We build packaging machines, lease them out and repair them in our own workshop. Their short axes start and stop several times a second, some of them vertically. We need a low-inertia brushless servo motor with a holding brake, 5,000 a year, for dry, dusty halls up to 40 °C.

It bolts to existing plates: IEC 72-1, four 7 mm holes on a 100 mm circle, pilot 80 j6. Our pulleys fit a 16 k6 x 40 mm shaft end with a 5 x 5 x 25 key and an M5 end hole.

Our drives run on 230 V three-phase and give 12 A at stall and 38 A peak (crest values), with 24 V for the brake. They read 1024 sine and cosine periods a turn and need an over-temperature contact. Our cables end in M23 plugs, nine-way for power and seventeen-way for feedback, and leave forwards, sideways or backwards. Position must survive a power cut without a battery. Our fitters must be able to change the position sensor with the rotor in place, and add a 17 x 47 x 7 shaft seal later.

| Target | Value |
|---|---|
| Torque, stall / peak | 4.18 / 11.1 Nm |
| Speed, power | 5000 rpm, 1.8 kW |
| Inertia, brake included | at most 0.00016 kg m² |
| Detent torque, peak to peak | at most 0.08 Nm |
| Balance, half key | G2.5 |
| Brake holds, unpowered | at least 4.18 Nm |
| Play with brake on | at most 45 arc minutes |
| Load across middle of shaft end | 430 N |
| Bearing life at that load and full speed | at least 15,000 h |
| Absolute range | at least 2,000 turns |
| Protection | IP50 |
| Length behind mounting face, plugs forward | at most 235 mm |
| From axis, plugs forward: sides and below / above | at most 50 / 100 mm |
| Mass | at most 6.5 kg |

---

**What the axis asks for**

Inertia decides the rotor. For a given torque, diameter squared times length is fixed, while inertia grows with the fourth power of diameter. So inertia at equal torque goes with diameter squared, and I want a long, thin rotor. Over the magnets I take 37.4 mm, with a 76 mm stack.

The cores, with the shaft inside them, weigh about 0.43 kg at 15.5 mm radius: ½ x 0.43 x 0.0155² = 0.00005 kg m². Twenty-four magnets of 6.6 g near 17 mm add 0.000046. Shaft ends, brake and balance rings bring it to about 0.00014. A rotor 45 mm across would be shorter, but its magnetic part alone would grow 1.4 times and take the total past 0.00017.

At peak the air gap must carry 11.1 / 0.0195 = 570 N on 0.0093 m² of bore, or 61 kPa. At stall it is 23 kPa. At 12 A, 4.18 Nm needs 0.348 Nm per crest ampere. I estimate 0.35 from 102 turns on each tooth and four coils in parallel per phase. That leaves almost no margin, and magnets lose about 0.1% of their flux per kelvin, so it has to be measured hot. If it falls short, the coils need more turns of thinner wire. The voltage between lines at 5000 rpm is then 0.35 / 1.5 x 524 x √3 / √2 = 150 V, which leaves the drive room at 230 V.

**Teeth, poles and smooth running**

I choose twelve separately wound teeth and eight poles. A one-piece stator with coils spanning several teeth would have end turns that cross, with more copper and more length. Single teeth can be wound in the open and then closed into a ring. Each is 152 sheets of 0.5 mm electrical steel. A coil carries 3 A crest at stall, or 7.5 A/mm² rms in 0.6 mm wire.

Twelve teeth and eight poles give 24 detents a turn, 15° apart. Three rows of magnets, each turned 5° from the last, let them cancel. Sintered studs on each core set that angle without a fixture. I expect about 0.04 Nm to remain.

The magnets are glued between low ribs and banded with 0.3 mm of aramid. At full speed each pulls outward with 0.0066 x 524² x 0.017 = 31 N. The gap from band to stator is 0.5 mm. The cores are pressed on with 0.03 mm of interference. That grips far beyond 11.1 Nm (about 80 Nm each, at 50 MPa and a friction of 0.1), so they need no keyway. A brass ring at each end is drilled to balance. At G2.5 each ring may keep 2.4 g mm, and one hole 3 mm wide and 4 deep removes 3.8.

**Housing and heat**

A one-piece cast body would need draft: 1° over 166 mm is 2.9 mm to bore away on each side. I use an extruded 6063 tube between two die-cast A380 ends. In steel the tube would weigh about 1.7 kg more and break the mass limit. I expect the casting dies to pay at 5,000 a year, which quotes must confirm, and they let me core out the ends from their joint faces.

The stator is shrunk in 0.1 mm tight. Aluminium outgrows steel, and the grip is gone after a rise of about 0.1 / (80 x 0.0000115) = 110 K. So the stator is potted in filled epoxy, which also fills four pockets in the tube and carries the torque when hot. The resin leads heat out of the end turns as well. Three 155 °C switches in series each touch two coils, so every phase is felt.

Four copper rings, three phases and a star point, lie in a moulded carrier and join the coil ends. They replace a loom of hand-laid wires.

**Shaft and bearings**

The shaft stands out 44.7 mm from the mounting face. If it ended at 40 mm, the 17 mm land for the seal would take 2.7 mm of that, within the pilot's height, and a pulley drawn home would rub on the pilot. So the land's shoulder stands 2 mm clear of the pilot, with a full 40 mm of 16 mm shaft ahead of it.

The 430 N acts 41.2 mm ahead of the front bearing's middle, with 155.8 mm between bearings. The front one carries 430 x (1 + 41.2 / 155.8) = 544 N. A 6203 is rated at about 9.5 kN, so it lasts (9500 / 544)³ million turns, or 17,700 h at 5000 rpm. The lighter 6003, at 6 kN, would give under 5,000 h. A 6202 at the rear floats against a 60 N wave washer.

The C45 shaft bends most at the middle of the front bearing, where it is 17 mm across: 430 x 41.2 = 17,700 N mm. That is 37 MPa in bending, with 12 MPa of shear at peak torque. Tripled for the sharp corner at the collar, they combine to √(111² + 3 x 36²) = 127 MPa. C45 bears about 280 in rotating bending, so the shaft holds.

**A brake inside the tube**

Behind the rear bearing, the brake would hang the encoder on some 30 mm more of overhanging shaft. I put it between the stator and that bearing, where it can be 78 mm across.

Six springs are compressed from 15.5 to 12.15 mm and press with 50 N each. They clamp a phenolic disc between the armature and an end plate. The disc rubs only on a rim from 54 to 62.5 mm across, at a working radius of 29.2 mm. With two faces and a friction of 0.24 it holds 2 x 300 x 0.24 x 0.0292 = 4.2 Nm. A 24 V, 12 W coil pulls the armature across 0.15 mm.

Three ground sleeves, 8.95 mm long, set that gap and take the armature's torque. The play is 0.1 mm at the hub's teeth (23 minutes) plus 0.1 mm at the sleeves (10 minutes).

**Encoder, connectors and leads**

The encoder is bought: optical, 1024 periods, with 4096 turns counted by gears and no battery. Its taper is drawn into the shaft by an M5 screw. A 0.4 mm spring sheet keeps its body from turning but gives along the shaft. The connectors stand above the encoder, so both share the same length of motor. Their elbows turn through 180°.

Phase leads run in 3 mm sleeves through grooves in the brake body, then through windows in the rear web. The earth lead has its own screw in the casting.

**Order of assembly, and of repair**

The wound ring is shrunk in and potted, and the front flange goes on with its bearing. Brake, rear bearing and rear housing are built onto the balanced rotor at the bench, where the disc can be seen finding its teeth. A fixture guides the whole from behind, against the pull of the magnets. Encoder, connectors and cover follow.

To change the encoder, a fitter takes off the cover, pulls one plug, and undoes the central screw and two foot screws. The taper still grips then, too fast to be pulled off by hand, so the encoder is ordered with an M6 jacking thread in its hollow shaft. A 4 x 35 mm pin goes through it to the bottom of the motor shaft's M5 hole, and an M6 x 25 screw behind the pin pushes the taper off. The slotted feet allow realignment. A rear bearing or brake is a longer job, because the stator's crimped leads must first come out of both connectors. A potted stator cannot be rewound; it is replaced with its tube.

**Check against the brief**

- Stall and peak torque, 1.8 kW at 5000 rpm, 40 °C surroundings: to be tested, above all the torque constant and winding temperature.
- Inertia: met by calculation, about 0.00014 kg m² of the 0.00016 allowed.
- Detent torque: to be tested; estimate 0.04 Nm.
- Balance G2.5: to be tested on each rotor; the rings allow it.
- Brake torque: to be tested. New, it needs a friction of 0.24. With the gap worn to 0.3 mm the springs give 287 N, and it needs 0.25.
- Play with the brake on: not shown yet. It is 33 minutes as sized, and the 12 left of the 45 are 0.05 mm at the hub's teeth. Tolerances for teeth and sleeves have to be set within that, with room for wear.
- Load and bearing life: met by calculation for fatigue, 17,700 h against 15,000. The life of the grease in a hot motor: to be tested.
- Absolute range: met, 4096 turns against 2,000, without a battery. 1024 periods a turn and the over-temperature contact: met.
- IP50: to be tested. Joints have O-rings or gaskets, and the bearings are sealed. The later shaft seal fits: its seat in the flange is 47 mm across and 7.2 deep, over the 17 mm land. That land must be hardened for a lip at 4.5 m/s, which isn't in the model yet.
- Length: met, 213 mm of 235. Sides and below: met, 44.8 mm of 50. Above: met, 87.2 mm of 100, over the dust caps.
- Mass: about 5.6 kg, within the limit of 6.5; to be weighed.
- Flange, plugs and cable directions: met, with four 7 mm holes on 100 mm, an 80 mm pilot, and nine and seventeen ways on the turning elbows. Shaft end: met, 44.7 - 4.7 = 40 mm of it is 16 mm across, with the key and thread asked for. The fits j6 and k6 are not shown yet: they are only noted in the model, and must go into its tolerances before release. A pulley drawn home sits 4.7 mm ahead of the mounting face, and whether the belts can run there is not yet known.
- Encoder change with the rotor in place: to be tested. Its screws are reached from behind, one of them with the earth lead held aside, and the jacking thread is there to push the taper off.

Two weak spots remain. A push on the shaft end is held only by the press fit of the front bearing, which I estimate at 640 N or more. Pulleys must therefore be drawn on with the M5 hole, not hammered. And with the brake hot, at 21.6 V and worn to 0.3 mm, I estimate the coil's pull at 300 N against 287 N of springs. Both forces must still be measured on a hot brake; if they bear this out, that gap is the end of the disc's life. On a vertical axis it is also a danger: a brake that no longer lifts can drag until its lining is gone, and then the load falls. So the motor's manual sets two conditions for vertical axes. The control tests at every release of the brake, hot or cold, that it holds and then lets go, and stops the axis if it doesn't. If the brake fails to hold, the motor goes on carrying the load until it is lowered to rest or bolted. And a bolt on the machine carries the load while anyone works beneath.

**What comes next**

Two answers hold up the release: the buyer must say whether his belts can run 4.7 mm further out, and whether his controls and machines can meet the two conditions for vertical axes. Before release the model also needs the tolerances for the brake's play, the fits j6 and k6, and the hardened land for the seal.

design.py (build123d, millimetres) builds the pieces and their assembly, and ends with product, the parts list, where each made piece names the folder of its shop programs. Its other words: bodies: what moves as one, the first standing still; joins: how the copies of a body hold; joints: a tree, each at 0 in the pose drawn; after: joints that move first; holds_by: the pair that keeps a setting, or hand, or load; stops: copies that meet at the end of a range; springs: their two ends; cables: drawn only; order: each copy with the way it comes from, and how far; show: about six seconds of the product at work; stands: false if it is held, hung or bolted down; mounted: what a wall, door or bench holds; in_place: wound, tied or threaded where it sits; yearly: how many are made in a year; spec: the ratings, loads, sizes and flows of such a product; drives: what moves each axis; tools: tool points with their payload; tolerances: datums, sizes and fits that matter, by piece. Part 1 of 3:

FILE: design.py
"""Low-inertia brushless servo motor, 100 mm frame, with holding brake and multi-turn encoder.

Pieces of the motor are built about z, which runs from the mounting face to the rear; y is up.
A name that ends in _AT is a depth behind the mounting face. Contours are lists of (radius, z).
"""
import math

from build123d import *


# Frame
FRAME = 89.4
HALF = FRAME / 2
BODY_L = 213
STOCK = 0.5  # on the machined faces of the castings
LEAD_IN = 0.5
SCREW_ALONG, SCREW_OUT = 23, 39.5  # a body screw, from the two middle planes
FRONT_SCREWS = [(SCREW_ALONG, SCREW_OUT), (-SCREW_OUT, SCREW_ALONG), (-SCREW_ALONG, -SCREW_OUT), (SCREW_OUT, -SCREW_ALONG)]
REAR_SCREWS = [(SCREW_OUT, SCREW_ALONG), (-SCREW_OUT, SCREW_ALONG), (-SCREW_ALONG, -SCREW_OUT), (SCREW_ALONG, -SCREW_OUT)]
FRONT_DOWEL, DOWEL_D, DOWEL_L = (-25.3, 41.2), 3, 8  # clocks each end on the housing
REAR_DOWEL = (-FRONT_DOWEL[0], FRONT_DOWEL[1])
DOWEL_IN, DOWEL_SEAT, DOWEL_HOLE, DOWEL_BOSS_D = 5, 4, 3.3, 6.8  # pressed into the housing; depth and size of its hole in each end
CLEARANCE = {3: 3.4, 4: 4.5}
TAP_DRILL = {3: 2.5, 4: 3.3, 5: 4.2}
PITCH = {3: 0.5, 4: 0.7, 5: 0.8}
SINK_D = 6.8  # for ISO 10642 M3
CORD, GROOVE_W, GROOVE_DEEP = 1.5, 2, 1.2  # O-rings, squeezed by a fifth
SPIGOT_PLAY = 0.04

# Front flange: IEC 72-1, 100 mm bolt circle, pilot 80 j6
FLANGE_T, FLANGE_CORNER, FLANGE_DRAFT = 10, 5, 1.5
BOLT_CIRCLE, BOLT_HOLE, BOLT_SINK = 100, 7, 7.8
PILOT_D, PILOT_ID, PILOT_H = 80, 72, 2.7
HUB_D, HUB_END = 54, 25
SEAL_SEAT_D, SEAL_SEAT_END = 47, 4.5  # for the optional 17 x 47 x 7 shaft seal
NOTCH_R, NOTCH_DEEP, NOTCH_SLOPE, NOTCH_LIP_R = 4.3, 6.5, 52, 1.5
RIB_ANGLE, RIB_TOP, RIB_STEP_R, RIB_STEP_TOP = 34, 0.3, 28.5, -1.4
POCKET_DEEP, CORE_DRAFT, CAST_WALL, CAST_FILLET = 9, 3, 3, 1.5
BACK_POCKET_R, BACK_POCKET_LAND, BACK_POCKET_FLOOR, BACK_POCKET_ANGLES = 39.9, 1, 3, (-16, 49)  # under the housing
EJECTOR_D, EJECTOR_R, EJECTOR_ANGLE, EJECTOR_DEEP = 4.6, 32, 8, 0.3
FRONT_SPIGOT_D, FRONT_SPIGOT_ID, FRONT_SPIGOT_END, FRONT_GROOVE_AT = 78, 70, 16.5, 12.5
FRONT_BEARING, FRONT_BEARING_AT = (17, 40, 12, 24.4), 10.5  # 6203: bore, outside, width, inner ring
FRONT_SHOULDER_D = 34
BORE_CLIP_T, BORE_CLIP_GROOVE, BORE_CLIP_SLOT = 1.75, 42.5, 1.85  # DIN 472, 40 mm
BORE_CLIP_LUG, BORE_CLIP_B, BORE_CLIP_HOLE, BORE_CLIP_GAP = 5.8, 3.9, 2.5, 7

# Stator housing
REAR_AT = 176
HOUSING_L = REAR_AT - FLANGE_T
CHANNEL, CHANNEL_R = 28.8, 6.6  # corner channels, which clear the mounting bolts
TOP_BEVEL, EDGE_R = 1, 0.6
FLUTE_FROM, FLUTE_TO, FLUTE_DEEP = 10, 18.5, 1
EXTRUDED_BORE, STATOR_SEAT_D, REAR_SPIGOT_D = 76, 80, 81
RELIEF_DEEP, RELIEF_L = 0.3, 2.5
HOUSING_THREAD, HOUSING_DRILL = 14, 17
LOCK_POCKET_D, LOCK_POCKET_W, LOCK_POCKET_DEEP, LOCK_POCKET_AT, LOCK_POCKET_ANGLE = 25, 5, 1.5, 27, 30  # four, which the potting fills

# Stator: twelve wound teeth, shrunk into the housing and potted there
TEETH = 12
TOOTH_ANGLE = 360 / TEETH
STACK_AT, LAMINATION_T, LAYERS = 36, 0.5, 152
STACK_L = LAMINATION_T * LAYERS
STACK_END = STACK_AT + STACK_L
STATOR_SHRINK = 0.1  # it centres the teeth; at full heat the potting in the housing's pockets carries the torque
STATOR_D, STATOR_BORE = STATOR_SEAT_D + STATOR_SHRINK, 39
TOOTH_W, YOKE_AT, SHOE_AT = 5.6, 34.5, 21.6  # from the axis, along the tooth
SHOE_TIP_W, SHOE_SLOPE = 8.6, 45
TONGUE_R, TONGUE_W, TONGUE_H = 37.9, 2.2, 0.9
BACK_GROOVE_W, BACK_GROOVE_DEEP = 2, 0.5
PEG_R, PEG_HOLE, PEG_D, PEG_L = 37.4, 2, 1.7, 4
LINER_T, LINER_R, LINER_OVER, LINER_LIP = 0.5, 0.2, 1.5, 1.8
FLAP_L, FLAP_PLAY = 2.6, 0.02  # each liner folds back along the separator: 3 mm of creepage from coil to iron
SEPARATOR_T, SEPARATOR_W, SEPARATOR_OVER = 0.35, 14, 4  # between the two phases in each slot, from its wedge to the yoke
CAP_WALL, CAP_OUTER_W, CAP_TOP_W, CAP_OUTER_H, CAP_INNER_H, CAP_INNER_AT, CAP_INNER_W = 1.2, 17, 11.6, 10.5, 7, 19.9, 7.4
CAP_SLOT_W, CAP_POST_D, CAP_POST_H, MOULD_DRAFT = 2.6, 2.8, 8, 1
COIL_GAP, COIL_ROOM = 0.4, 0.1  # between two coils; to the liner's bends
WIRE_D, WRAP_H = 0.6, 1.8  # each end of a coil is wrapped three times round a terminal pin
TERMINAL_R, TERMINAL_ANGLE, TERMINAL_D, TERMINAL_IN, TERMINAL_PRESS = 36.1, 5, 1, 3.5, 0.01
TERMINAL_HOLE, GUIDE_HOLE, GUIDE_MOUTH = 1.15, 1.3, 2.4  # in a ring; the funnel in the carrier's deck
RING_OD, RING_FLAT, RING_T, RING_PLAY = 77.4, 35.8, 2.5, 0.2
CARRIER_OD, CARRIER_H, DECK_T, DECK_ID = 79, 11, 1.5, 48
BUS_ID, BUS_OD, BUS_T, TAB_W = 54, 63, 0.8, 3.2
EAR_W, EAR_HOLE = 3.8, 1.8
WASHER_ID, WASHER_OD, WASHER_T = 51, 66, 0.5  # unpierced, and 1.5 past the rings on both edges
BUS_AT, BUS_PITCH = STACK_END + CARRIER_H + DECK_T, BUS_T + WASHER_T
TROUGH_H = 3 * BUS_PITCH + BUS_T + 0.6  # the rings lie in a trough of the carrier, and the pins end level with its rim
TERMINAL_AT, TERMINAL_END = STACK_END + CAP_POST_H - TERMINAL_IN, BUS_AT + TROUGH_H
POTTING_AT, POTTING_END, POTTING_STEP_R, POTTING_STEP, WEDGE_END = 24.5, TERMINAL_END + 1.2, 25.5, 2, 21.6
# Three thermal switches in series, each against two coils, so that two of them feel every phase
SWITCH_SIZE, SWITCH_R, SWITCH_ANGLES, SWITCH_TILT = (12.5, 3, 5.5), 28, (75, 195, 315), 4.3
SWITCH_LEAD_R, SWITCH_LEAD_AT, SWITCH_BEND_R = 22.8, STACK_END + 8.8, 4

# Shaft and rotor: IEC 72-1 shaft end 16 k6 x 40
SHAFT_D, SHAFT_L, SHAFT_END_AT = 16, 40, 182
SHOULDER_OUT = PILOT_H + 2  # a pulley drawn home against it clears the pilot
SHAFT_OUT = SHOULDER_OUT + SHAFT_L
END_THREAD, END_DRILL, END_SINK = 12.5, 16, 6.2
KEY_W, KEY_L, KEY_DEEP, HUB_KEY_L, HUB_KEYWAY = 5, 25, 3, 12, 2.3  # DIN 6885 A
KEYWAY_W = KEY_W - 0.02  # P9
KEY_AT = 3 + KEY_L / 2 - SHAFT_OUT
COLLAR_D, CORE_SEAT_D, HUB_SEAT_D = 23, 20, 18
CORE_PRESS, HUB_PRESS, BEARING_PRESS, SLIP, SEAT_RELIEF = 0.03, 0.02, 0.01, 0.03, 0.15
POLES, ROWS, MAGNET_L, MAGNET_W, MAGNET_T = 8, 3, 25.4, 10.9, 3.15
SKEW = 360 / math.lcm(TEETH, POLES) / ROWS  # from row to row: their detents cancel, to 1 % of the rated torque
CORE_D, CORE_RIB_H, CORE_CHAMFER, MAGNET_PLAY, GLUE_GAP, BAND_T = 31, 0.6, 0.3, 0.15, 0.05, 0.3
MAGNET_END_PLAY = 0.3  # each core is longer than its magnets, which go in between the next cores' ribs and the balance rings
CORE_L = MAGNET_L + MAGNET_END_PLAY
STUD_R, STUD_D, STUD_H, STUD_PLAY, STUD_DRAFT = 12.75, 2.4, 1, 0.1, 10  # two on each core clock the next
MAGNET_R = CORE_D / 2 + GLUE_GAP + MAGNET_T
BALANCE_D, BALANCE_T, BALANCE_RECESS_D, BALANCE_RECESS = 36, 5, 28.6, 1.2
BALANCE_PRESS = 0.05  # tighter than the cores, since hot brass outgrows the shaft
BALANCE_BORE_R = (CORE_SEAT_D + CORE_PRESS - BALANCE_PRESS) / 2
CORE_AT, CORE_END = STACK_AT, STACK_AT + ROWS * CORE_L
REAR_BEARING, REAR_BEARING_AT = (15, 35, 11, 21.4), 166.8  # 6202; it floats clear of the brake's pilot
# A blow on the shaft's end lays the wave washer flat after 0.6, while brake hub and encoder are still clear
WAVE_OD, WAVE_ID, WAVE_T, WAVE_H, WAVE_PRESS = 34.6, 29, 0.4, 1, 0.3
TAPER_D, TAPER_L, TAPER = 9.25, 11, 0.1  # encoder taper 1:10
TAPER_THREAD, TAPER_DRILL = 21, 24.5

# Brake
WEB_AT = 164
BRAKE_D, BRAKE_BORE, BRAKE_L, BRAKE_PILOT_L, BRAKE_PILOT_BORE = 78, 20, 20, 2, 26
BRAKE_AT = WEB_AT - BRAKE_L
COIL_GROOVE_ID, COIL_GROOVE_OD, COIL_GROOVE_DEEP = 39, 59, 15.5
BRAKE_CIRCLE_R, MOUNT_R = 34.5, 33
SPRING_ANGLES, SLEEVE_ANGLES, MOUNT_ANGLES, BRAKE_DOWEL_ANGLE = range(0, 360, 60), (105, 225, 345), (90, 210, 330), 270
SPRING_D, SPRING_WIRE, SPRING_COILS, SPRING_FREE, SPRING_POCKET_D, SPRING_POCKET = 5.6, 1, 7, 15.5, 6, 12
BRAKE_THREAD, BRAKE_DRILL = 8, 10.5
BRAKE_LEAD_R, BRAKE_LEAD_ANGLE, BRAKE_LEAD_HOLE = 27.5, 66, 3.4
AIR_GAP, ARMATURE_T, DISC_T, END_PLATE_T = 0.15, 4.8, 4, 2.8
GROUND_BAND, LINING_BAND = 0.01, 0.02  # plus or minus, on the faces that set the air gap
ARMATURE_AT = BRAKE_AT - AIR_GAP - ARMATURE_T
DISC_AT = ARMATURE_AT - DISC_T
END_PLATE_AT = DISC_AT - END_PLATE_T
SLEEVE_D, SLEEVE_BORE, SLEEVE_L, GUIDE_D = 5.5, 3.2, BRAKE_AT - DISC_AT, 5.6  # the armature's reamed holes leave 10 minutes of arc
END_PLATE_BORE, DISC_D, DISC_BOSS_D, DISC_BOSS_H, DISC_HOLE, DISC_LEAD_IN = 39, 62.5, 37.5, 3.5, 27.6, 1
LINING_ID, LINING_H, LINING_STOCK = 54, 0.4, 0.3  # only a raised band at the rim rubs; it is faced to thickness
SPLINE_TEETH, SPLINE_TIP_R, SPLINE_ROOT_R, SPLINE_TIP_W, SPLINE_ROOT_W = 18, 15.8, 14, 1.8, 3
SPLINE_PLAY, SPLINE_ROOM = 0.05, 0.25  # on each flank, 23 minutes of arc in all; at tips and roots
BRAKE_HUB_L, HUB_CLEAR, HUB_LEAD_IN, TOOTH_LEAD_IN = 13, 1.2, 0.3, 1.2
BRAKE_HUB_END = ARMATURE_AT - HUB_CLEAR
BRAKE_HUB_AT = BRAKE_HUB_END - BRAKE_HUB_L
BOBBIN_WALL, BOBBIN_PLAY, BOBBIN_L, WINDING_OD = 0.9, 0.15, COIL_GROOVE_DEEP - 0.4, COIL_GROOVE_OD - 1

# Rear housing and cover
COVER_T = 3
PRY_W, PRY_H, PRY_DEEP = 8, 1.5, 2.5  # a notch under the cover's edge, above and below
COVER_AT = BODY_L - COVER_T
EAR_T, EAR_STEP, REAR_DRAFT, REAR_FILLET = 8, 0.1, 1, 1.5
TUBE_R, ARM_TOP, FOOT_W = 42, 16, 32
PAD_W, PAD_TOP, PAD_STOCK = 71.8, 46.5, 0.3
CAVITY_R, CAVITY_STEP_R, CAVITY_DRAFT, WEB_T, REAR_GROOVE_AT = 37.6, 38.5, 1, 4, 171
ARM_POCKET_D, ARM_POCKET_END, PAD_POCKET_END, PAD_POCKET_ANGLES, CORED_LEAD_L = 7.4, 203, 183.6, (45, 71), 6.6
REAR_HUB_D, REAR_HUB_END, REAR_SHOULDER_D = 42, 182, 28
WAVE_SEAT_AT = REAR_BEARING_AT + REAR_BEARING[2] + WAVE_H
WINDOW_R, WINDOWS = (22.3, 37.5), [(30, 40), (70, 24), (126, 32)]  # middle and span of each, for the leads
BOSS_D, BOSS_R, BOSS_AT, SUPPORT_ANGLES, EARTH_ANGLE = 9, 30.5, 177, (0, 180), 285
BOSS_THREAD, BOSS_DRILL, BOSS_RIB_L, BOSS_RIB_DROP = 7.3, 9.5, 3.6, 1
COVER_SPIGOT_D, COVER_SPIGOT_ID, COVER_SPIGOT_L, COVER_SEAT_L, COVER_GROOVE = 79, 72, 5, 5.5, 1.5
COVER_SCREWS = [(30.5, 33), (-30.5, 33), (-39, -23), (39, -23)]
COVER_THREAD, COVER_DRILL = 8, 9.5
LEAD_HOLE_D = 18

# Leads and their sleeves, where they pass the brake and cross the web
LEAD_R, PHASE_LEAD_D, PHASE_LEAD_ANGLES, SWITCH_LEAD_D, SWITCH_LEAD_ANGLE = 35, 2.2, (15, 45, 75), 1, 135
LEAD_ANGLES = (*PHASE_LEAD_ANGLES, SWITCH_LEAD_ANGLE)
SLEEVING_BORE, SLEEVING_D, SLEEVING_L, SWITCH_SLEEVING_R, SWITCH_SLEEVING_END = 2.2, 3, 45, 26.5, 174  # from inside the potting to behind the web
LEAD_GROOVE_W, LEAD_NOTCH_W, LEAD_NOTCH_R = 4, 6.4, 2  # grooves in the brake body hold the sleeves off the wider notches in armature and end plate
TIE_D, TIE_T, TIE_W, TIE_KNOT, LEAD_RISE = 12.2, 0.9, 2.5, (3.6, 2), 6  # lacing round each bundle, under its connector
LUG_L, LUG_W, LUG_T, LUG_HOLE, LUG_TUBE, LUG_BORE, LUG_BARREL = 18, 8, 1.6, 4.3, 4.2, 2.6, 7  # ring terminal M4 on the earth lead
LOCK_OD, LOCK_W, LOCK_T = 7.6, 1.5, 0.9  # DIN 127 B, M4, pressed flat

# Encoder and its torque support
ENCODER_AT, ENCODER_D, ENCODER_BODY_L, ENCODER_L, ENCODER_WALL = 186, 50, 13, 23, 1
ENCODER_SCREW_R, ENCODER_THREAD, ENCODER_SHAFT_D, ENCODER_SCREW_SEAT = 17, 7, 12, 12
JACK_D, JACK_L = 6, 10  # thread that pushes the taper off; its 5.1 core lets the M5 screw through
BOARD_AT, BOARD_D, BOARD_BORE, BOARD_T = 14, 47, 15, 1.6  # from the encoder's face
SOCKET_SIZE, SOCKET_XY, PLUG_SIZE = (11, 6, 4.6), (-12.5, 10), (9.6, 9, 3.4)
SUPPORT_T, SUPPORT_BEND_R, SUPPORT_OD, SUPPORT_ID, SUPPORT_W = 0.4, 1.6, 42, 22, 14
SUPPORT_LEG_X, SUPPORT_TIP_X, SUPPORT_SLOT_L = 24, 34.5, 8
SPACER_BORE, SPACER_D, SPACER_T = 3.2, 9, 0.8  # ISO 7093 M3: they hold the ring off the encoder, so that it gives along the shaft

# Connectors: M23 right-angle swivel receptacles, flange 25.7 with holes at 19.8
CONNECTOR_X, CONNECTOR_AT = 20.4, 194.5
BASE_W, BASE_HOLES, BASE_T, BASE_H, BASE_CORNER = 25.7, 19.8, 3.8, 7.5, 2.5
GASKET_D, GASKET_T, GASKET_SEAT_D, GASKET_SEAT = 22.4, 1, 23, 0.8  # squeezed by a fifth when the base meets the pad
SWIVEL = 180
BASE_BORE, SWIVEL_D, SWIVEL_L, SCREW_ROOM = 16, 19.5, 4, 6.2
NECK_D, NECK_TOP_D, NECK_FLUTE_H = 23.5, 26.4, 15.4  # the neck widens into the barrel, and is fluted over the screws
PAD_THREAD, PAD_DRILL = 5.5, 6.4  # blind, clear of the room for the encoder
BARREL_D, BARREL_H = 27, 26.3  # its axis above the pad
BARREL_FRONT, BARREL_REAR, BARREL_CHIN = 29.5, 13.5, 9  # from the swivel's axis
CROWN_W, CROWN_H, CROWN_R, CROWN_SLOPE = 12, 14, 2, 52  # a flat top, whose flanks blend into the barrel
FIELD_SIZE, FIELD_AT, NICK_SIZE = (9, 11, 0.25), 7, (3.5, 1.6, 0.8)  # a sunk field on the crown, and a nick at its back
SIDE_RIB_SIZE, SIDE_RIB_H = (0.6, 1.4, 5), 17
COLLAR_BEAD_D, COLLAR_BEAD_AT, COLLAR_BEAD_T = 24.8, 30.5, 1
NOSE_D, NOSE_BORE, NOSE_END = 23, 20.5, 42.5
INSERT_FROM, INSERT_L, PIN_L = 15, 14, 9
DUST_CAP_D, DUST_CAP_LIP_D, DUST_CAP_LIP_T, DUST_CAP_FROM, DUST_CAP_END, DUST_CAP_DISH = 25.8, 28.8, 1.2, 32, 44.5, 0.7
DUST_CAP_PIP_D, DUST_CAP_PIP_H = 1.6, 0.3
DUST_CAP_BORE = NOSE_D - 0.08  # as stretched over the coupling thread
POWER_PINS = {"U": (5, 0), "V": (0, 0), "W": (-5, 0), "earth": (0, 5)}
BRAKE_PINS, SPARE_PINS = [(2.5, -5), (-2.5, -5)], [(5.2, 4.8), (-5.2, 4.8), (0, -7.5)]

# Labels, left blank
LABEL_T, LABEL_R = 0.1, 2
TOP_LABEL, TOP_LABEL_AT, SIDE_LABEL, SIDE_LABEL_AT = (53, 27), 148.5, (19.6, 38), 147
RATING_LABEL, RATING_LABEL_AT = (48, 78), 120.5  # on the underside


def polar(radius, angle):
    return radius * math.cos(math.radians(angle)), radius * math.sin(math.radians(angle))


def lean(length, angle):
    return length * math.tan(math.radians(angle))


def half_section(points, plane=Plane.XZ):
    """A closed (radius, z) contour, ready to revolve."""
    with BuildSketch(plane) as section:
        Polygon(*points, align=None)
    return section.sketch


def rectangle(r0, r1, z0, z1):
    return half_section([(r0, z0), (r1, z0), (r1, z1), (r0, z1)])


def inside(contour):
    """All that lies between a contour and the axis."""
    return half_section([(0, contour[0][1]), *contour, (0, contour[-1][1])])


def tube(inner, outer, length):
    with BuildPart() as part:
        revolve(rectangle(inner / 2, outer / 2, 0, length), Axis.Z)
    return part.part


def sector(z, r0, r1, a0, a1, corner=CAST_FILLET):
    with BuildSketch(Plane.XY.offset(z)) as sketch:
        with BuildLine():
            ThreePointArc(polar(r1, a0), polar(r1, (a0 + a1) / 2), polar(r1, a1))
            Line(polar(r1, a1), polar(r0, a1))
            ThreePointArc(polar(r0, a1), polar(r0, (a0 + a1) / 2), polar(r0, a0))
            Line(polar(r0, a0), polar(r1, a0))
        make_face()
        if corner:
            fillet(sketch.vertices(), corner)
    return sketch.sketch


def cored_pocket(mouth, floor, r0, r1, span, blind=True):
    """A drafted pocket between two radii, span degrees wide about the x axis."""
    less = lean(abs(floor - mouth), CORE_DRAFT)
    narrow = span / 2 - math.degrees(less / r0)
    with BuildPart() as pocket:
        loft([sector(mouth, r0, r1, -span / 2, span / 2), sector(floor, r0 + less, r1 - less, -narrow, narrow)], ruled=True)
        if blind:
            fillet(pocket.edges().filter_by_position(Axis.Z, floor - 0.01, floor + 0.01), CAST_FILLET * 2 / 3)
    return pocket.part


def drafted(sketch, height, angle):
    """A prism on a level sketch, up or down, whose sides lean in by angle."""
    face = sketch.face()
    with BuildPart() as prism:
        extrude(face if face.normal_at().Z > 0 else -face, amount=abs(height), taper=angle)
        if height < 0:
            mirror(about=Plane.XY.offset(face.center().Z), mode=Mode.REPLACE)
    return prism.part


def blind_hole(size, thread, drill, sink=None):
    """Half section of a tapped hole, or of a plain one without thread, that goes down from z = 0 to the drill's point."""
    core = TAP_DRILL[size] / 2 if thread else size / 2
    mouth = [(sink / 2, 0), (size / 2, (size - sink) / 2)] if sink else [(size / 2, 0)]
    steps = [(size / 2, -thread), (core, -thread)] if thread else []
    return [(0, 0), *mouth, *steps, (core, -drill), (0, -drill - lean(core, 20))]


def drilled(*sizes):
    with BuildPart() as hole:
        revolve(half_section(blind_hole(*sizes)), Axis.Z)
    return hole.part


def from_front(points, z):
    """Places for holes that go rearward from a face at z."""
    return [Location((x, y, z), (180, 0, 0)) for x, y in points]


def from_rear(points, z):
    return [Location((x, y, z)) for x, y in points]


# ---------------------------------------------------------------- front flange
FLANGE_FACE = [(PILOT_D / 2 - LEAD_IN, -PILOT_H), (PILOT_D / 2, LEAD_IN - PILOT_H), (PILOT_D / 2, 0)]
FLANGE_BORE = [
    (SEAL_SEAT_D / 2 + LEAD_IN, -PILOT_H), (SEAL_SEAT_D / 2, LEAD_IN - PILOT_H), (SEAL_SEAT_D / 2, SEAL_SEAT_END),
    (FRONT_BEARING[1] / 2 + LEAD_IN, SEAL_SEAT_END), (FRONT_BEARING[1] / 2, SEAL_SEAT_END + LEAD_IN),
    (FRONT_BEARING[1] / 2, FRONT_BEARING_AT + FRONT_BEARING[2]), (FRONT_SHOULDER_D / 2, FRONT_BEARING_AT + FRONT_BEARING[2])]
FRONT_SPIGOT_R = (FRONT_SPIGOT_D - SPIGOT_PLAY) / 2
FLANGE_SPIGOT = [(FRONT_SPIGOT_R - LEAD_IN, FRONT_SPIGOT_END), (FRONT_SPIGOT_R, FRONT_SPIGOT_END - LEAD_IN), (FRONT_SPIGOT_R, FLANGE_T)]
BOLT_HOLES = [polar(BOLT_CIRCLE / 2, 45 + 90 * k) for k in range(4)]


def back_pocket(z):
    """Takes the weight out of the plate where the housing's end covers it."""
    edge, wall = HALF - 2 * BACK_POCKET_LAND, CHANNEL - BACK_POCKET_LAND
    with BuildSketch(Plane.XY.offset(z)) as pocket:
        add(rounded_outline([(0, -wall, 0), (edge, -wall, 0), (edge, wall, 2.5), (wall, wall, CHANNEL_R + BACK_POCKET_LAND), (wall, edge, 0), (0, edge, 0)]))
        add(sector(0, BACK_POCKET_R, FRAME, *BACK_POCKET_ANGLES, 0), mode=Mode.INTERSECT)
    return drafted(pocket.sketch, BACK_POCKET_FLOOR - z, CORE_DRAFT)


def flange_casting():
    front, back, nose = -STOCK, FLANGE_T + STOCK, -PILOT_H - STOCK
    floor, seat = POCKET_DEEP + CAST_WALL, FRONT_BEARING_AT + FRONT_BEARING[2] - STOCK
    with BuildPart() as casting:
        with BuildSketch(Plane.XY.offset(back), mode=Mode.PRIVATE) as plate:
            RectangleRounded(FRAME, FRAME, FLANGE_CORNER)
        add(drafted(plate.sketch, front - back, FLANGE_DRAFT))
        pilot, spigot = PILOT_D / 2 + STOCK, FRONT_SPIGOT_D / 2 + STOCK
        revolve(inside([(pilot, nose), (pilot + lean(PILOT_H, CORE_DRAFT), front), (spigot + 0.2, back), (spigot, FRONT_SPIGOT_END + STOCK)]), Axis.Z)
        # the room between spigot and hub, then the hub
        rim, hub = FRONT_SPIGOT_ID / 2, HUB_D / 2 - 2
        revolve(inside([(rim - 0.3 - CAST_FILLET, floor), (rim - 0.3, floor + CAST_FILLET), (rim, FRONT_SPIGOT_END + STOCK)]), Axis.Z, mode=Mode.SUBTRACT)
        revolve(inside([(hub + CAST_FILLET, floor), (hub, floor + CAST_FILLET), (hub - lean(HUB_END - floor, CORE_DRAFT), HUB_END)]), Axis.Z)
        # the recess inside the pilot ring, down to the ribs
        revolve(half_section([(HUB_D / 2 - 0.1, nose), (HUB_D / 2, RIB_STEP_TOP), (RIB_STEP_R, RIB_STEP_TOP), (RIB_STEP_R + 0.1, RIB_TOP),
                              (PILOT_ID / 2 - 0.1, RIB_TOP), (PILOT_ID / 2 + 0.1, nose)]), Axis.Z, mode=Mode.SUBTRACT)
        with PolarLocations(0, 4):
            add(cored_pocket(RIB_STEP_TOP, POCKET_DEEP, HUB_D / 2 + 0.2, PILOT_ID / 2 - 0.2, 90 - RIB_ANGLE), mode=Mode.SUBTRACT)
        with PolarLocations(0, 4, 45):  # the ribs are hollow from behind
            add(cored_pocket(floor + CAST_FILLET, RIB_TOP + CAST_WALL, hub + CAST_FILLET + 0.2, rim - 0.5, RIB_ANGLE * 3 / 4), mode=Mode.SUBTRACT)
        with BuildSketch(Plane.XY.offset(RIB_TOP)):
            with Locations(*[polar(EJECTOR_R, 45 + 90 * k + side * EJECTOR_ANGLE) for k in range(4) for side in (-1, 1)]):
                Circle(EJECTOR_D / 2)
        extrude(amount=EJECTOR_DEEP, mode=Mode.SUBTRACT)
        seal, bore = SEAL_SEAT_D / 2 - STOCK, FRONT_BEARING[1] / 2 - STOCK
        revolve(inside([(seal + 0.15, nose), (seal - 0.25, SEAL_SEAT_END - STOCK), (bore + 0.25, SEAL_SEAT_END - STOCK), (bore - 0.45, seat),
                        (FRONT_SHOULDER_D / 2, seat), (FRONT_SHOULDER_D / 2 - 0.15, HUB_END)]), Axis.Z, mode=Mode.SUBTRACT)
        # notches for the heads of the body screws
        slope = Vector(*polar(1, 180 - NOTCH_SLOPE))
        with BuildSketch(Plane.XY.offset(front), mode=Mode.PRIVATE) as notch:
            centre = Vector(SCREW_ALONG, SCREW_OUT)
            start = centre + Vector(*polar(NOTCH_R, 270 - NOTCH_SLOPE))
            far = start + slope * (4 * NOTCH_R)
            with BuildLine():
                ThreePointArc(start, centre + (0, -NOTCH_R), centre + (NOTCH_R, 0))
                Polyline(centre + (NOTCH_R, 0), (SCREW_ALONG + NOTCH_R, far.Y), far, start)
            make_face()
        with PolarLocations(0, 4):
            add(drafted(notch.sketch, NOTCH_DEEP - front, CORE_DRAFT), mode=Mode.SUBTRACT)
        fillet([edge for edge in casting.edges(Select.LAST) if edge.bounding_box().size.Z > NOTCH_DEEP and max(abs(edge.center().X), abs(edge.center().Y)) > HALF - 1], NOTCH_LIP_R)
        with PolarLocations(0, 4):
            add(back_pocket(back), mode=Mode.SUBTRACT)
        with BuildSketch(Plane.XY.offset(BACK_POCKET_FLOOR)):  # boss for the dowel
            with Locations(FRONT_DOWEL):
                Circle(DOWEL_BOSS_D / 2)
        extrude(amount=back - BACK_POCKET_FLOOR, taper=CORE_DRAFT)
        with Locations(*from_rear(BOLT_HOLES, back)):
            Cone(BOLT_HOLE / 2 - 0.8, BOLT_HOLE / 2 - 0.25, back - front, align=(Align.CENTER, Align.CENTER, Align.MAX), mode=Mode.SUBTRACT)
    return casting.part


def make_front_flange():
    with BuildPart() as flange:
        add(flange_casting())
        revolve(half_section([(0, -FRAME), (0, -PILOT_H), *FLANGE_FACE, (FRAME, 0), (FRAME, -FRAME)]), Axis.Z, mode=Mode.SUBTRACT)
        revolve(inside(FLANGE_BORE), Axis.Z, mode=Mode.SUBTRACT)
        revolve(rectangle(0, BORE_CLIP_GROOVE / 2, FRONT_BEARING_AT - BORE_CLIP_SLOT, FRONT_BEARING_AT), Axis.Z, mode=Mode.SUBTRACT)
        revolve(half_section([(FRONT_SPIGOT_ID / 2 - 1, FRAME), (FRONT_SPIGOT_ID / 2 - 1, FRONT_SPIGOT_END), *FLANGE_SPIGOT, (FRAME, FLANGE_T), (FRAME, FRAME)]), Axis.Z, mode=Mode.SUBTRACT)
        revolve(rectangle(FRONT_SPIGOT_D / 2 - GROOVE_DEEP, FRONT_SPIGOT_D, FRONT_GROOVE_AT, FRONT_GROOVE_AT + GROOVE_W), Axis.Z, mode=Mode.SUBTRACT)
        with Locations(*from_front(BOLT_HOLES, 0)):
            CounterSinkHole(BOLT_HOLE / 2, BOLT_SINK / 2, FLANGE_T, 90)
        with Locations(*FRONT_SCREWS):
            Hole(CLEARANCE[4] / 2)
        with Locations((*FRONT_DOWEL, FLANGE_T)):
            add(drilled(DOWEL_HOLE, 0, DOWEL_SEAT), mode=Mode.SUBTRACT)
    return flange.part


# ---------------------------------------------------------------- stator housing
def housing_outline(half=HALF, wall=CHANNEL, flutes=True):
    """Corners (x, y, radius) of the extruded section, anticlockwise."""
    flute = [(half, FLUTE_FROM, 0), (half - FLUTE_DEEP, FLUTE_TO - 0.4, 0.4), (half, FLUTE_TO, 0.4)] if flutes else []
    quarter = [*flute, (half, wall, EDGE_R), (wall, wall, CHANNEL_R), (wall, half - TOP_BEVEL, EDGE_R), (wall - TOP_BEVEL, half, EDGE_R)]
    upper = quarter + [(-x, y, r) for x, y, r in reversed(quarter)]
    return upper + [(-x, -y, r) for x, y, r in upper]


def rounded_outline(corners, z=0):
    with BuildSketch(Plane.XY.offset(z)) as sketch:
        Polygon(*[corner[:2] for corner in corners], align=None)
        for radius in sorted({corner[2] for corner in corners} - {0}):
            spots = [Vector(x, y) for x, y, r in corners if r == radius]
            fillet([v for v in sketch.vertices() if any((Vector(v.X, v.Y) - spot).length < 0.01 for spot in spots)], radius)
    return sketch.sketch


SHOULDER_Z, SEAT_END_Z = STACK_AT - FLANGE_T, STACK_END - FLANGE_T
HOUSING_BORE = [
    (REAR_SPIGOT_D / 2 + 0.6, HOUSING_L), (REAR_SPIGOT_D / 2, HOUSING_L - 1.2), (REAR_SPIGOT_D / 2, SEAT_END_Z + 3), (STATOR_SEAT_D / 2, SEAT_END_Z + 1),
    (STATOR_SEAT_D / 2, SHOULDER_Z + RELIEF_L), (STATOR_SEAT_D / 2 + RELIEF_DEEP, SHOULDER_Z + RELIEF_L / 2), (STATOR_SEAT_D / 2 + RELIEF_DEEP, SHOULDER_Z),
    (FRONT_SPIGOT_D / 2, SHOULDER_Z), (FRONT_SPIGOT_D / 2, 1.2), (FRONT_SPIGOT_D / 2 + 0.6, 0)]


LOCK_POCKET_R = FRONT_SPIGOT_D / 2 + LOCK_POCKET_DEEP - LOCK_POCKET_D / 2


def lock_pockets(z):
    with BuildSketch(Plane.XY.offset(z)) as pockets:
        with PolarLocations(LOCK_POCKET_R, 4, LOCK_POCKET_ANGLE):
            Circle(LOCK_POCKET_D / 2)
    return pockets.sketch


def make_stator_housing():
    with BuildPart() as housing:
        extrude(rounded_outline(housing_outline()), amount=HOUSING_L)
        revolve(inside(HOUSING_BORE), Axis.Z, mode=Mode.SUBTRACT)
        extrude(lock_pockets(LOCK_POCKET_AT - FLANGE_T), amount=LOCK_POCKET_W, mode=Mode.SUBTRACT)
        with Locations(*from_front(FRONT_SCREWS, 0), *from_rear(REAR_SCREWS, HOUSING_L)):
            add(drilled(4, HOUSING_THREAD, HOUSING_DRILL), mode=Mode.SUBTRACT)
        with Locations(*from_front([FRONT_DOWEL], 0), *from_rear([REAR_DOWEL], HOUSING_L)):
            add(drilled(DOWEL_D - 0.02, 0, DOWEL_IN + 1), mode=Mode.SUBTRACT)
    return housing.part


# ---------------------------------------------------------------- rear housing and cover
REAR_SPIGOT_R = (REAR_SPIGOT_D - SPIGOT_PLAY) / 2
REAR_SPIGOT = [(REAR_SPIGOT_R - LEAD_IN, WEB_AT), (REAR_SPIGOT_R, WEB_AT + LEAD_IN), (REAR_SPIGOT_R, REAR_AT)]
REAR_BORE_R = REAR_BEARING[1] / 2 + 0.01  # the outer ring slides
REAR_BORE = [(REAR_BORE_R + LEAD_IN, WEB_AT), (REAR_BORE_R, WEB_AT + LEAD_IN), (REAR_BORE_R, WAVE_SEAT_AT), (REAR_SHOULDER_D / 2, WAVE_SEAT_AT)]
COVER_SEAT = [(COVER_SPIGOT_D / 2 + 0.5, COVER_AT), (COVER_SPIGOT_D / 2, COVER_AT - 1), (COVER_SPIGOT_D / 2, COVER_AT - COVER_SEAT_L), (CAVITY_STEP_R, COVER_AT - COVER_SEAT_L - 1)]
CONNECTOR_SCREWS = [(side * CONNECTOR_X + i * BASE_HOLES / 2, CONNECTOR_AT + j * BASE_HOLES / 2) for side in (1, -1) for i in (1, -1) for j in (1, -1)]
BOSSES = [polar(BOSS_R, angle) for angle in (*SUPPORT_ANGLES, EARTH_ANGLE)]
MOUNTS, BRAKE_DOWEL = [polar(MOUNT_R, angle) for angle in MOUNT_ANGLES], polar(MOUNT_R, BRAKE_DOWEL_ANGLE)
REAR_PARTING = REAR_AT - STOCK


def rear_outline(z, top):
    """Round body with side arms, foot and connector pad, as far as the draft has drawn it in at z."""
    less = lean(z - REAR_PARTING, REAR_DRAFT)
    half, tube, arm_low, foot, pad = HALF - less, TUBE_R - less, CHANNEL - less, FOOT_W / 2 - less, PAD_W / 2 - less
    on_tube = lambda a: math.sqrt(tube**2 - a**2)
    with BuildSketch(Plane.XY.offset(z)) as sketch:
        with BuildLine():
            Polyline((0, -half), (foot, -half), (foot, -on_tube(foot)))
            RadiusArc((foot, -on_tube(foot)), (on_tube(arm_low), -arm_low), -tube)
            Polyline((on_tube(arm_low), -arm_low), (half, -arm_low), (half, ARM_TOP - less), (on_tube(ARM_TOP - less), ARM_TOP - less))
            RadiusArc((on_tube(ARM_TOP - less), ARM_TOP - less), (pad, on_tube(pad)), -tube)
            Polyline((pad, on_tube(pad)), (pad, top), (0, top))
            mirror(about=Plane.YZ)
        make_face()
        fillet([v for v in sketch.vertices() if abs(v.X) > 1], REAR_FILLET)
    return sketch.sketch


def lead_hole_core(side):
    """What the slide forms under a connector."""
    with BuildPart() as pin:
        with Locations(Location((side * CONNECTOR_X, PAD_TOP, CONNECTOR_AT), (-90, 0, 0))):
            Cone(LEAD_HOLE_D / 2 - lean(PAD_TOP / 2 + 4, 2), LEAD_HOLE_D / 2 + lean(PAD_TOP / 2 - 4, 2), PAD_TOP, align=Align.CENTER)
    return pin.part.moved(Location((0, -4, 0)))


def front_pockets():
    """Cores that hollow the arms and the pad from the joint face, where the housing's end covers them."""
    with BuildPart() as cores:
        with BuildSketch(Plane.XY.offset(REAR_PARTING)):
            RectangleRounded(2 * (CHANNEL - BACK_POCKET_LAND), 2 * (HALF - BACK_POCKET_LAND), 2.5)
            add(sector(0, REAR_SPIGOT_D / 2 + 1, FRAME, *PAD_POCKET_ANGLES, 0), mode=Mode.INTERSECT)
        extrude(amount=PAD_POCKET_END - REAR_PARTING, dir=(0, 0, 1), taper=CORE_DRAFT)
        with BuildSketch(Plane.XY.offset(REAR_PARTING)):
            with Locations(COVER_SCREWS[-1]):
                Circle(ARM_POCKET_D / 2)
        extrude(amount=ARM_POCKET_END - REAR_PARTING, taper=CAVITY_DRAFT)
        mirror(about=Plane.YZ)
    return cores.part


def cored_lead():
    """A short pin that starts a tapped hole, down from z = 0."""
    with BuildPart() as pin:
        Cone(TAP_DRILL[3] / 2 - lean(CORED_LEAD_L, 2), TAP_DRILL[3] / 2, CORED_LEAD_L, align=(Align.CENTER, Align.CENTER, Align.MAX))
    return pin.part


def rear_casting():
    web, back, end, top = WEB_AT - STOCK, WEB_AT + WEB_T, COVER_AT + STOCK, PAD_TOP + PAD_STOCK
    with BuildPart() as casting:
        add(drafted(rear_outline(REAR_PARTING, top + 1), end - REAR_PARTING, REAR_DRAFT))
        split(bisect_by=Plane.XZ.offset(-top), keep=Keep.TOP)
        steps = [(REAR_PARTING, EAR_STEP), (REAR_AT + EAR_T, EAR_STEP + lean(EAR_T + STOCK, REAR_DRAFT))]  # the plate with its screw ears
        loft([rounded_outline(housing_outline(HALF - less, CHANNEL - less, flutes=False), z) for z, less in steps], ruled=True)
        spigot = REAR_SPIGOT_D / 2 + STOCK
        revolve(inside([(spigot - 0.15, web), (spigot + 0.2, REAR_PARTING)]), Axis.Z)
        hub = REAR_HUB_D / 2
        revolve(half_section([(0, end), (0, REAR_HUB_END), (hub - 0.5, REAR_HUB_END), (hub, back + 1), (hub + 1, back), (CAVITY_R - 1, back), (CAVITY_R, back + 1),
                              (CAVITY_R + 0.2, REAR_AT - 1), (CAVITY_STEP_R, BOSS_AT + 1), (CAVITY_STEP_R + lean(end - BOSS_AT, CAVITY_DRAFT), end)]), Axis.Z, mode=Mode.SUBTRACT)
        add(front_pockets(), mode=Mode.SUBTRACT)
        with BuildSketch(Plane.XY.offset(PAD_POCKET_END)):  # boss for the dowel
            with Locations(REAR_DOWEL):
                Circle(DOWEL_BOSS_D / 2)
        extrude(amount=REAR_PARTING - PAD_POCKET_END, taper=CORE_DRAFT)
        with Locations(*from_rear(COVER_SCREWS[:2], end), *[Location((x, top, z), (-90, 0, 0)) for x, z in CONNECTOR_SCREWS]):
            add(cored_lead(), mode=Mode.SUBTRACT)
        bore, seat = REAR_BEARING[1] / 2 - STOCK, WAVE_SEAT_AT - STOCK
        revolve(inside([(bore + 0.25, web), (bore - 0.35, seat), (REAR_SHOULDER_D / 2, seat), (REAR_SHOULDER_D / 2 - 0.15, REAR_HUB_END)]), Axis.Z, mode=Mode.SUBTRACT)
        # bosses for the torque support and the earth lead, tied to the wall by lower ribs
        with BuildSketch(Plane.XY.offset(back)):
            for angle in (*SUPPORT_ANGLES, EARTH_ANGLE):
                with Locations(Location(polar(BOSS_R + BOSS_RIB_L, angle), angle)):
                    SlotCenterToCenter(BOSS_RIB_L, BOSS_D - 2)
            Circle(CAVITY_STEP_R + 0.5, mode=Mode.INTERSECT)
        extrude(amount=BOSS_AT - BOSS_RIB_DROP - back, taper=CORE_DRAFT)
        with BuildSketch(Plane.XY.offset(back)):
            with Locations(*BOSSES):
                Circle(BOSS_D / 2)
        extrude(amount=BOSS_AT + STOCK - back, taper=CORE_DRAFT)
        for angle, span in WINDOWS:
            with Locations(Rot(0, 0, angle)):
                add(cored_pocket(back + 1.2, web, *WINDOW_R, span, blind=False), mode=Mode.SUBTRACT)
        for side in (1, -1):
            add(lead_hole_core(side), mode=Mode.SUBTRACT)
    return casting.part


def make_rear_housing():
    with BuildPart() as rear:
        add(rear_casting())
        revolve(half_section([(0, 0), (0, WEB_AT), *REAR_SPIGOT, (FRAME, REAR_AT), (FRAME, 0)]), Axis.Z, mode=Mode.SUBTRACT)
        revolve(rectangle(REAR_SPIGOT_D / 2 - GROOVE_DEEP, FRAME, REAR_GROOVE_AT, REAR_GROOVE_AT + GROOVE_W), Axis.Z, mode=Mode.SUBTRACT)
        revolve(inside(REAR_BORE), Axis.Z, mode=Mode.SUBTRACT)
        revolve(inside(COVER_SEAT), Axis.Z, mode=Mode.SUBTRACT)
        split(bisect_by=Plane.XY.offset(COVER_AT), keep=Keep.BOTTOM)
        split(bisect_by=Plane.XZ.offset(-PAD_TOP), keep=Keep.TOP)
        with BuildSketch(Plane.XY.offset(BOSS_AT)):
            with Locations(*BOSSES):
                Circle(BOSS_D / 2 + 0.5)
        extrude(amount=STOCK, mode=Mode.SUBTRACT)
        with Locations(*from_rear(BOSSES[:2], BOSS_AT)):
            add(drilled(3, BOSS_THREAD, BOSS_AT - WEB_AT + 1), mode=Mode.SUBTRACT)
        with Locations(*from_rear(BOSSES[2:], BOSS_AT)):
            add(drilled(4, BOSS_THREAD + 1, BOSS_DRILL + 1), mode=Mode.SUBTRACT)
        with BuildSketch(Plane.XY.offset(WEB_AT)):
            with Locations(*MOUNTS):
                Circle(CLEARANCE[4] / 2)
            with Locations(BRAKE_DOWEL):
                Circle(DOWEL_HOLE / 2)
        extrude(amount=WEB_T, mode=Mode.SUBTRACT)
        with BuildSketch(Plane.XY.offset(REAR_AT)):
            with Locations(*REAR_SCREWS):
                Circle(CLEARANCE[4] / 2)
        extrude(amount=EAR_T, mode=Mode.SUBTRACT)
        with Locations(*from_front([REAR_DOWEL], REAR_AT)):
            add(drilled(DOWEL_HOLE, 0, DOWEL_SEAT), mode=Mode.SUBTRACT)
        with Locations(*from_rear(COVER_SCREWS, COVER_AT)):
            add(drilled(3, COVER_THREAD, COVER_DRILL), mode=Mode.SUBTRACT)
        with Locations(*[Location((x, PAD_TOP, z), (-90, 0, 0)) for x, z in CONNECTOR_SCREWS]):
            add(drilled(3, PAD_THREAD, PAD_DRILL), mode=Mode.SUBTRACT)
        with BuildSketch(Plane.XZ.offset(-PAD_TOP)):
            with Locations((CONNECTOR_X, CONNECTOR_AT), (-CONNECTOR_X, CONNECTOR_AT)):
                Circle(GASKET_SEAT_D / 2)
        extrude(amount=GASKET_SEAT, mode=Mode.SUBTRACT)
    return rear.part


COVER_SPIGOT_R = (COVER_SPIGOT_D - 2 * SPIGOT_PLAY) / 2
COVER_SPIGOT = [(COVER_SPIGOT_R - LEAD_IN, COVER_AT - COVER_SPIGOT_L), (COVER_SPIGOT_R, COVER_AT - COVER_SPIGOT_L + LEAD_IN), (COVER_SPIGOT_R, COVER_AT)]
COVER_GROOVE_AT = COVER_AT - COVER_GROOVE - GROOVE_W


def pry_notches():
    face, less = COVER_AT - STOCK, lean(COVER_AT - REAR_PARTING, REAR_DRAFT)
    with BuildPart() as notches:
        with BuildSketch(Plane.XY.offset(face)):
            with Locations((0, PAD_TOP), (0, less - HALF)):
                RectangleRounded(PRY_W, 2 * PRY_DEEP, 1)
        extrude(amount=PRY_H + STOCK, taper=2 * CORE_DRAFT)
    return notches.part


def cover_casting():
    face, nose = COVER_AT - STOCK, COVER_AT - COVER_SPIGOT_L - STOCK
    spigot, room = COVER_SPIGOT_D / 2 + STOCK, COVER_SPIGOT_ID / 2
    with BuildPart() as casting:
        add(drafted(rear_outline(face, PAD_TOP), BODY_L - face, CORE_DRAFT))
        revolve(inside([(spigot - 0.1, nose), (spigot + 0.15, face)]), Axis.Z)
        revolve(inside([(room, nose), (room - 0.4, COVER_AT - 1), (room - 1.4, COVER_AT)]), Axis.Z, mode=Mode.SUBTRACT)
        add(pry_notches(), mode=Mode.SUBTRACT)
    return casting.part


def make_rear_cover():
    with BuildPart() as cover:
        add(cover_casting())
        revolve(half_section([(0, 0), (0, COVER_AT - COVER_SPIGOT_L), *COVER_SPIGOT, (FRAME, COVER_AT), (FRAME, 0)]), Axis.Z, mode=Mode.SUBTRACT)
        revolve(rectangle(COVER_SPIGOT_D / 2 - GROOVE_DEEP, FRAME, COVER_GROOVE_AT, COVER_GROOVE_AT + GROOVE_W), Axis.Z, mode=Mode.SUBTRACT)
        with Locations(*from_rear(COVER_SCREWS, BODY_L)):
            CounterSinkHole(CLEARANCE[3] / 2, SINK_D / 2, COVER_T, 90)
    return cover.part


# ---------------------------------------------------------------- stator
def seam(side):
    """The edge of a tooth's yoke, outward: a tongue on one side and its groove on the other."""
    along, across = Vector(*polar(1, side * TOOTH_ANGLE / 2)), Vector(*polar(1, side * TOOTH_ANGLE / 2 + 90))
    points = [along * (YOKE_AT / along.X), along * (TONGUE_R - TONGUE_W / 2), along * TONGUE_R + across * TONGUE_H, along * (TONGUE_R + TONGUE_W / 2), along * (STATOR_D / 2)]
    return [(p.X, p.Y) for p in points]


def shoe(side):
    """The side of a tooth from its yoke in to the bore."""
    tip, drop = SHOE_TIP_W / 2, lean((SHOE_TIP_W - TOOTH_W) / 2, SHOE_SLOPE)
    return [(YOKE_AT, side * TOOTH_W / 2), (SHOE_AT, side * TOOTH_W / 2), (SHOE_AT - drop, side * tip), (math.sqrt((STATOR_BORE / 2) ** 2 - tip**2), side * tip)]


def make_tooth_lamination():
    # the dimples that lock a stack together are left out
    with BuildPart() as lamination:
        with BuildSketch():
            with BuildLine():
                ThreePointArc(seam(-1)[-1], (STATOR_D / 2, 0), seam(1)[-1])
                Polyline(*reversed(seam(1)), *shoe(1))
                ThreePointArc(shoe(1)[-1], (STATOR_BORE / 2, 0), shoe(-1)[-1])
                Polyline(*reversed(shoe(-1)), *seam(-1))
            make_face()
            with Locations((STATOR_D / 2, 0)):
                Rectangle(2 * BACK_GROOVE_DEEP, BACK_GROOVE_W, mode=Mode.SUBTRACT)
            with Locations((PEG_R, 0)):
                Circle(PEG_HOLE / 2, mode=Mode.SUBTRACT)
        extrude(amount=LAMINATION_T)
    return lamination.part


CROWN_CENTRE = LINER_OVER + LINER_T
STACK_MIDDLE, TOOTH_ANGLES = STACK_AT + STACK_L / 2, [TOOTH_ANGLE * k for k in range(TEETH)]
TERMINALS = [polar(TERMINAL_R, side * TERMINAL_ANGLE) for side in (1, -1)]  # the start and the end of a coil
ALL_TERMINALS = [polar(TERMINAL_R, angle + side * TERMINAL_ANGLE) for angle in TOOTH_ANGLES for side in (1, -1)]

def make_end_cap():
    half, drop = TOOTH_W / 2, lean((CAP_INNER_W - TOOTH_W) / 2, SHOE_SLOPE)
    with BuildPart() as cap:
        with BuildSketch(Plane.YZ.offset(SHOE_AT - 0.5)):
            with BuildLine():
                Polyline((half, CROWN_CENTRE), (half, 0), (-half, 0), (-half, CROWN_CENTRE))
                ThreePointArc((-half, CROWN_CENTRE), (0, CROWN_CENTRE + half), (half, CROWN_CENTRE))
            make_face()
        extrude(amount=YOKE_AT - SHOE_AT + 1)
        with BuildSketch():
            with Locations((YOKE_AT + CAP_WALL / 2, 0)):
                Rectangle(CAP_WALL, CAP_OUTER_W)
        extrude(amount=CAP_OUTER_H, taper=MOULD_DRAFT * 0.75)
        with BuildSketch(Plane.YZ.offset(YOKE_AT)):  # the wall's corners follow the end turns
            Polygon((CAP_OUTER_W / 2, CAP_OUTER_H / 3), (CAP_OUTER_W / 2, CAP_OUTER_H), (CAP_TOP_W / 2, CAP_OUTER_H), align=None)
            mirror(about=Plane.YZ)
        extrude(amount=CAP_WALL, dir=(1, 0, 0), mode=Mode.SUBTRACT)
        with BuildSketch():
            with Locations(*TERMINALS):
                Circle(CAP_POST_D / 2)
        extrude(amount=CAP_POST_H, taper=MOULD_DRAFT * 0.75)
        with BuildSketch():
            wall = [(CAP_INNER_AT, -CAP_INNER_W / 2), (SHOE_AT - drop, -CAP_INNER_W / 2), (SHOE_AT, -half)]
            Polygon(*wall, *[(x, -y) for x, y in reversed(wall)], align=None)
        extrude(amount=CAP_INNER_H, taper=MOULD_DRAFT * 0.75)
        with BuildSketch(Plane.YZ.offset(YOKE_AT)):  # slots that lead the wire to the pins
            with Locations(*[(y, CAP_OUTER_H) for _, y in TERMINALS]):
                Trapezoid(CAP_SLOT_W + 0.4, 2 * (CAP_OUTER_H - CAP_POST_H), 90 - CORE_DRAFT, rotation=180)
        extrude(amount=CAP_WALL, mode=Mode.SUBTRACT)
        with Locations(*from_rear(TERMINALS, CAP_POST_H)):
            Hole((TERMINAL_D - TERMINAL_PRESS) / 2, TERMINAL_IN)
        with BuildSketch():
            with Locations(((SHOE_AT + YOKE_AT) / 2, 0)):
                RectangleRounded(YOKE_AT - SHOE_AT - 0.4, TOOTH_W - 2 * CAP_WALL, 0.8)
        extrude(amount=CROWN_CENTRE + half - CAP_WALL - 0.2, taper=CORE_DRAFT, mode=Mode.SUBTRACT)
    return cap.part


def make_terminal_pin():
    # its knurl is left out
    with BuildPart() as pin:
        Cylinder(TERMINAL_D / 2, TERMINAL_END - TERMINAL_AT, align=(Align.CENTER, Align.CENTER, Align.MIN))
        chamfer(pin.edges().filter_by(GeomType.CIRCLE), TERMINAL_D / 5)
    return pin.part


LINER_L = STACK_L + 2 * LINER_OVER


def by_seam(x, off):
    """The point at x along a tooth that lies off the middle of its slot by so much."""
    return x, lean(x, TOOTH_ANGLE / 2) - off / polar(1, TOOTH_ANGLE / 2)[0]


def make_slot_liner():
    """Lies on shoe, tooth and yoke, and folds back round the coil's corner."""
    half, outer, off, flap_end = TOOTH_W / 2, LINER_R + LINER_T, SEPARATOR_T / 2 + FLAP_PLAY, YOKE_AT - FLAP_L
    lip = Vector(SHOE_AT, half) + Vector(*polar(LINER_LIP, 90 + SHOE_SLOPE))
    tip = lip + Vector(*polar(LINER_T, SHOE_SLOPE))
    iron_side = [(lip.X, lip.Y, 0), (SHOE_AT, half, outer), (YOKE_AT, half, outer), (*by_seam(YOKE_AT, off), outer), (*by_seam(flap_end, off), 0)]
    coil_side = [(*by_seam(flap_end + lean(LINER_T, TOOTH_ANGLE / 2), off + LINER_T), 0), (*by_seam(YOKE_AT - LINER_T, off + LINER_T), LINER_R),
                 (YOKE_AT - LINER_T, half + LINER_T, LINER_R), (SHOE_AT + lean(LINER_T, (90 - SHOE_SLOPE) / 2), half + LINER_T, LINER_R), (tip.X, tip.Y, 0)]
    with BuildPart() as liner:
        extrude(rounded_outline(iron_side + coil_side, -LINER_L / 2), amount=LINER_L)
    return liner.part


def make_phase_separator(play=0):
    with BuildPart() as separator:
        with BuildSketch(Plane.XY.offset(-play)):
            Rectangle(SEPARATOR_W + 2 * play, STACK_L + 2 * (SEPARATOR_OVER + play))
        extrude(amount=SEPARATOR_T + 2 * play)
    return separator.part


SEPARATORS = [Rot(0, 0, angle + TOOTH_ANGLE / 2) * Pos(WEDGE_END + SEPARATOR_W / 2, SEPARATOR_T / 2, STACK_MIDDLE) * Rot(90, 0, 0) for angle in TOOTH_ANGLES]


def turns_room(inner, outer):
    """What the turns of a coil fill between two places along its tooth."""
    with BuildPart() as room:
        for x in (inner, outer):
            with BuildSketch(Plane.YZ.offset(x)):
                SlotCenterToCenter(LINER_L, 2 * lean(x, TOOTH_ANGLE / 2) - COIL_GAP, rotation=90)
        loft(ruled=True)
    return room.part


def make_stator_coil():
    """102 turns of 0.6 mm wire, whose ends go through the slots of the rear cap and round its pins."""
    outer, wrap_at = YOKE_AT - LINER_T - COIL_ROOM, STACK_L / 2 + CAP_POST_H + COIL_ROOM
    with BuildPart() as coil:
        add(turns_room(SHOE_AT + LINER_T + COIL_ROOM, outer))
        with BuildSketch(Plane.YZ):
            SlotCenterToCenter(LINER_L, TOOTH_W + 2 * LINER_T, rotation=90)
        extrude(amount=YOKE_AT, mode=Mode.SUBTRACT)
        with BuildSketch():  # under the flaps of its liners
            flap = SEPARATOR_T / 2 + LINER_T + COIL_ROOM
            Polygon(by_seam(YOKE_AT - FLAP_L, 0), by_seam(YOKE_AT - FLAP_L, flap), by_seam(YOKE_AT, flap), by_seam(YOKE_AT, 0), align=None)
            mirror(about=Plane.XZ)
        extrude(amount=LINER_L / 2, both=True, mode=Mode.SUBTRACT)
        with BuildSketch(Plane.YZ.offset(outer - WIRE_D)):
            with Locations(*[(y, wrap_at + WIRE_D) for _, y in TERMINALS]):
                Circle(WIRE_D / 2)
        extrude(amount=TERMINALS[0][0] - outer + WIRE_D)
        with Locations(*from_rear(TERMINALS, wrap_at)):
            Cylinder(TERMINAL_D / 2 + WIRE_D, WRAP_H, align=(Align.CENTER, Align.CENTER, Align.MIN))
            Cylinder(TERMINAL_D / 2 + 0.02, WRAP_H, align=(Align.CENTER, Align.CENTER, Align.MIN), mode=Mode.SUBTRACT)
    return coil.part


def pegged_ring(outside, height, open_to):
    """A ring round the caps' outer walls and posts, with a peg for each tooth."""
    with BuildPart() as ring:
        with BuildSketch():
            Circle(outside / 2)
        extrude(amount=height, taper=MOULD_DRAFT * 0.6)
        with BuildSketch():
            RegularPolygon(RING_FLAT, TEETH, major_radius=False, rotation=TOOTH_ANGLE / 2)
        extrude(amount=open_to, taper=MOULD_DRAFT * 0.6, mode=Mode.SUBTRACT)
        with Locations(*ALL_TERMINALS):
            post = CAP_POST_D / 2 + RING_PLAY
            Cone(post, post - lean(open_to, MOULD_DRAFT * 0.6), open_to, align=(Align.CENTER, Align.CENTER, Align.MIN), mode=Mode.SUBTRACT)
        with PolarLocations(PEG_R, TEETH):
            Cone(PEG_D / 2 - lean(PEG_L, MOULD_DRAFT), PEG_D / 2, PEG_L, align=(Align.CENTER, Align.CENTER, Align.MAX))
    return ring.part


def make_retaining_ring():
    return pegged_ring(RING_OD, RING_T, RING_T)
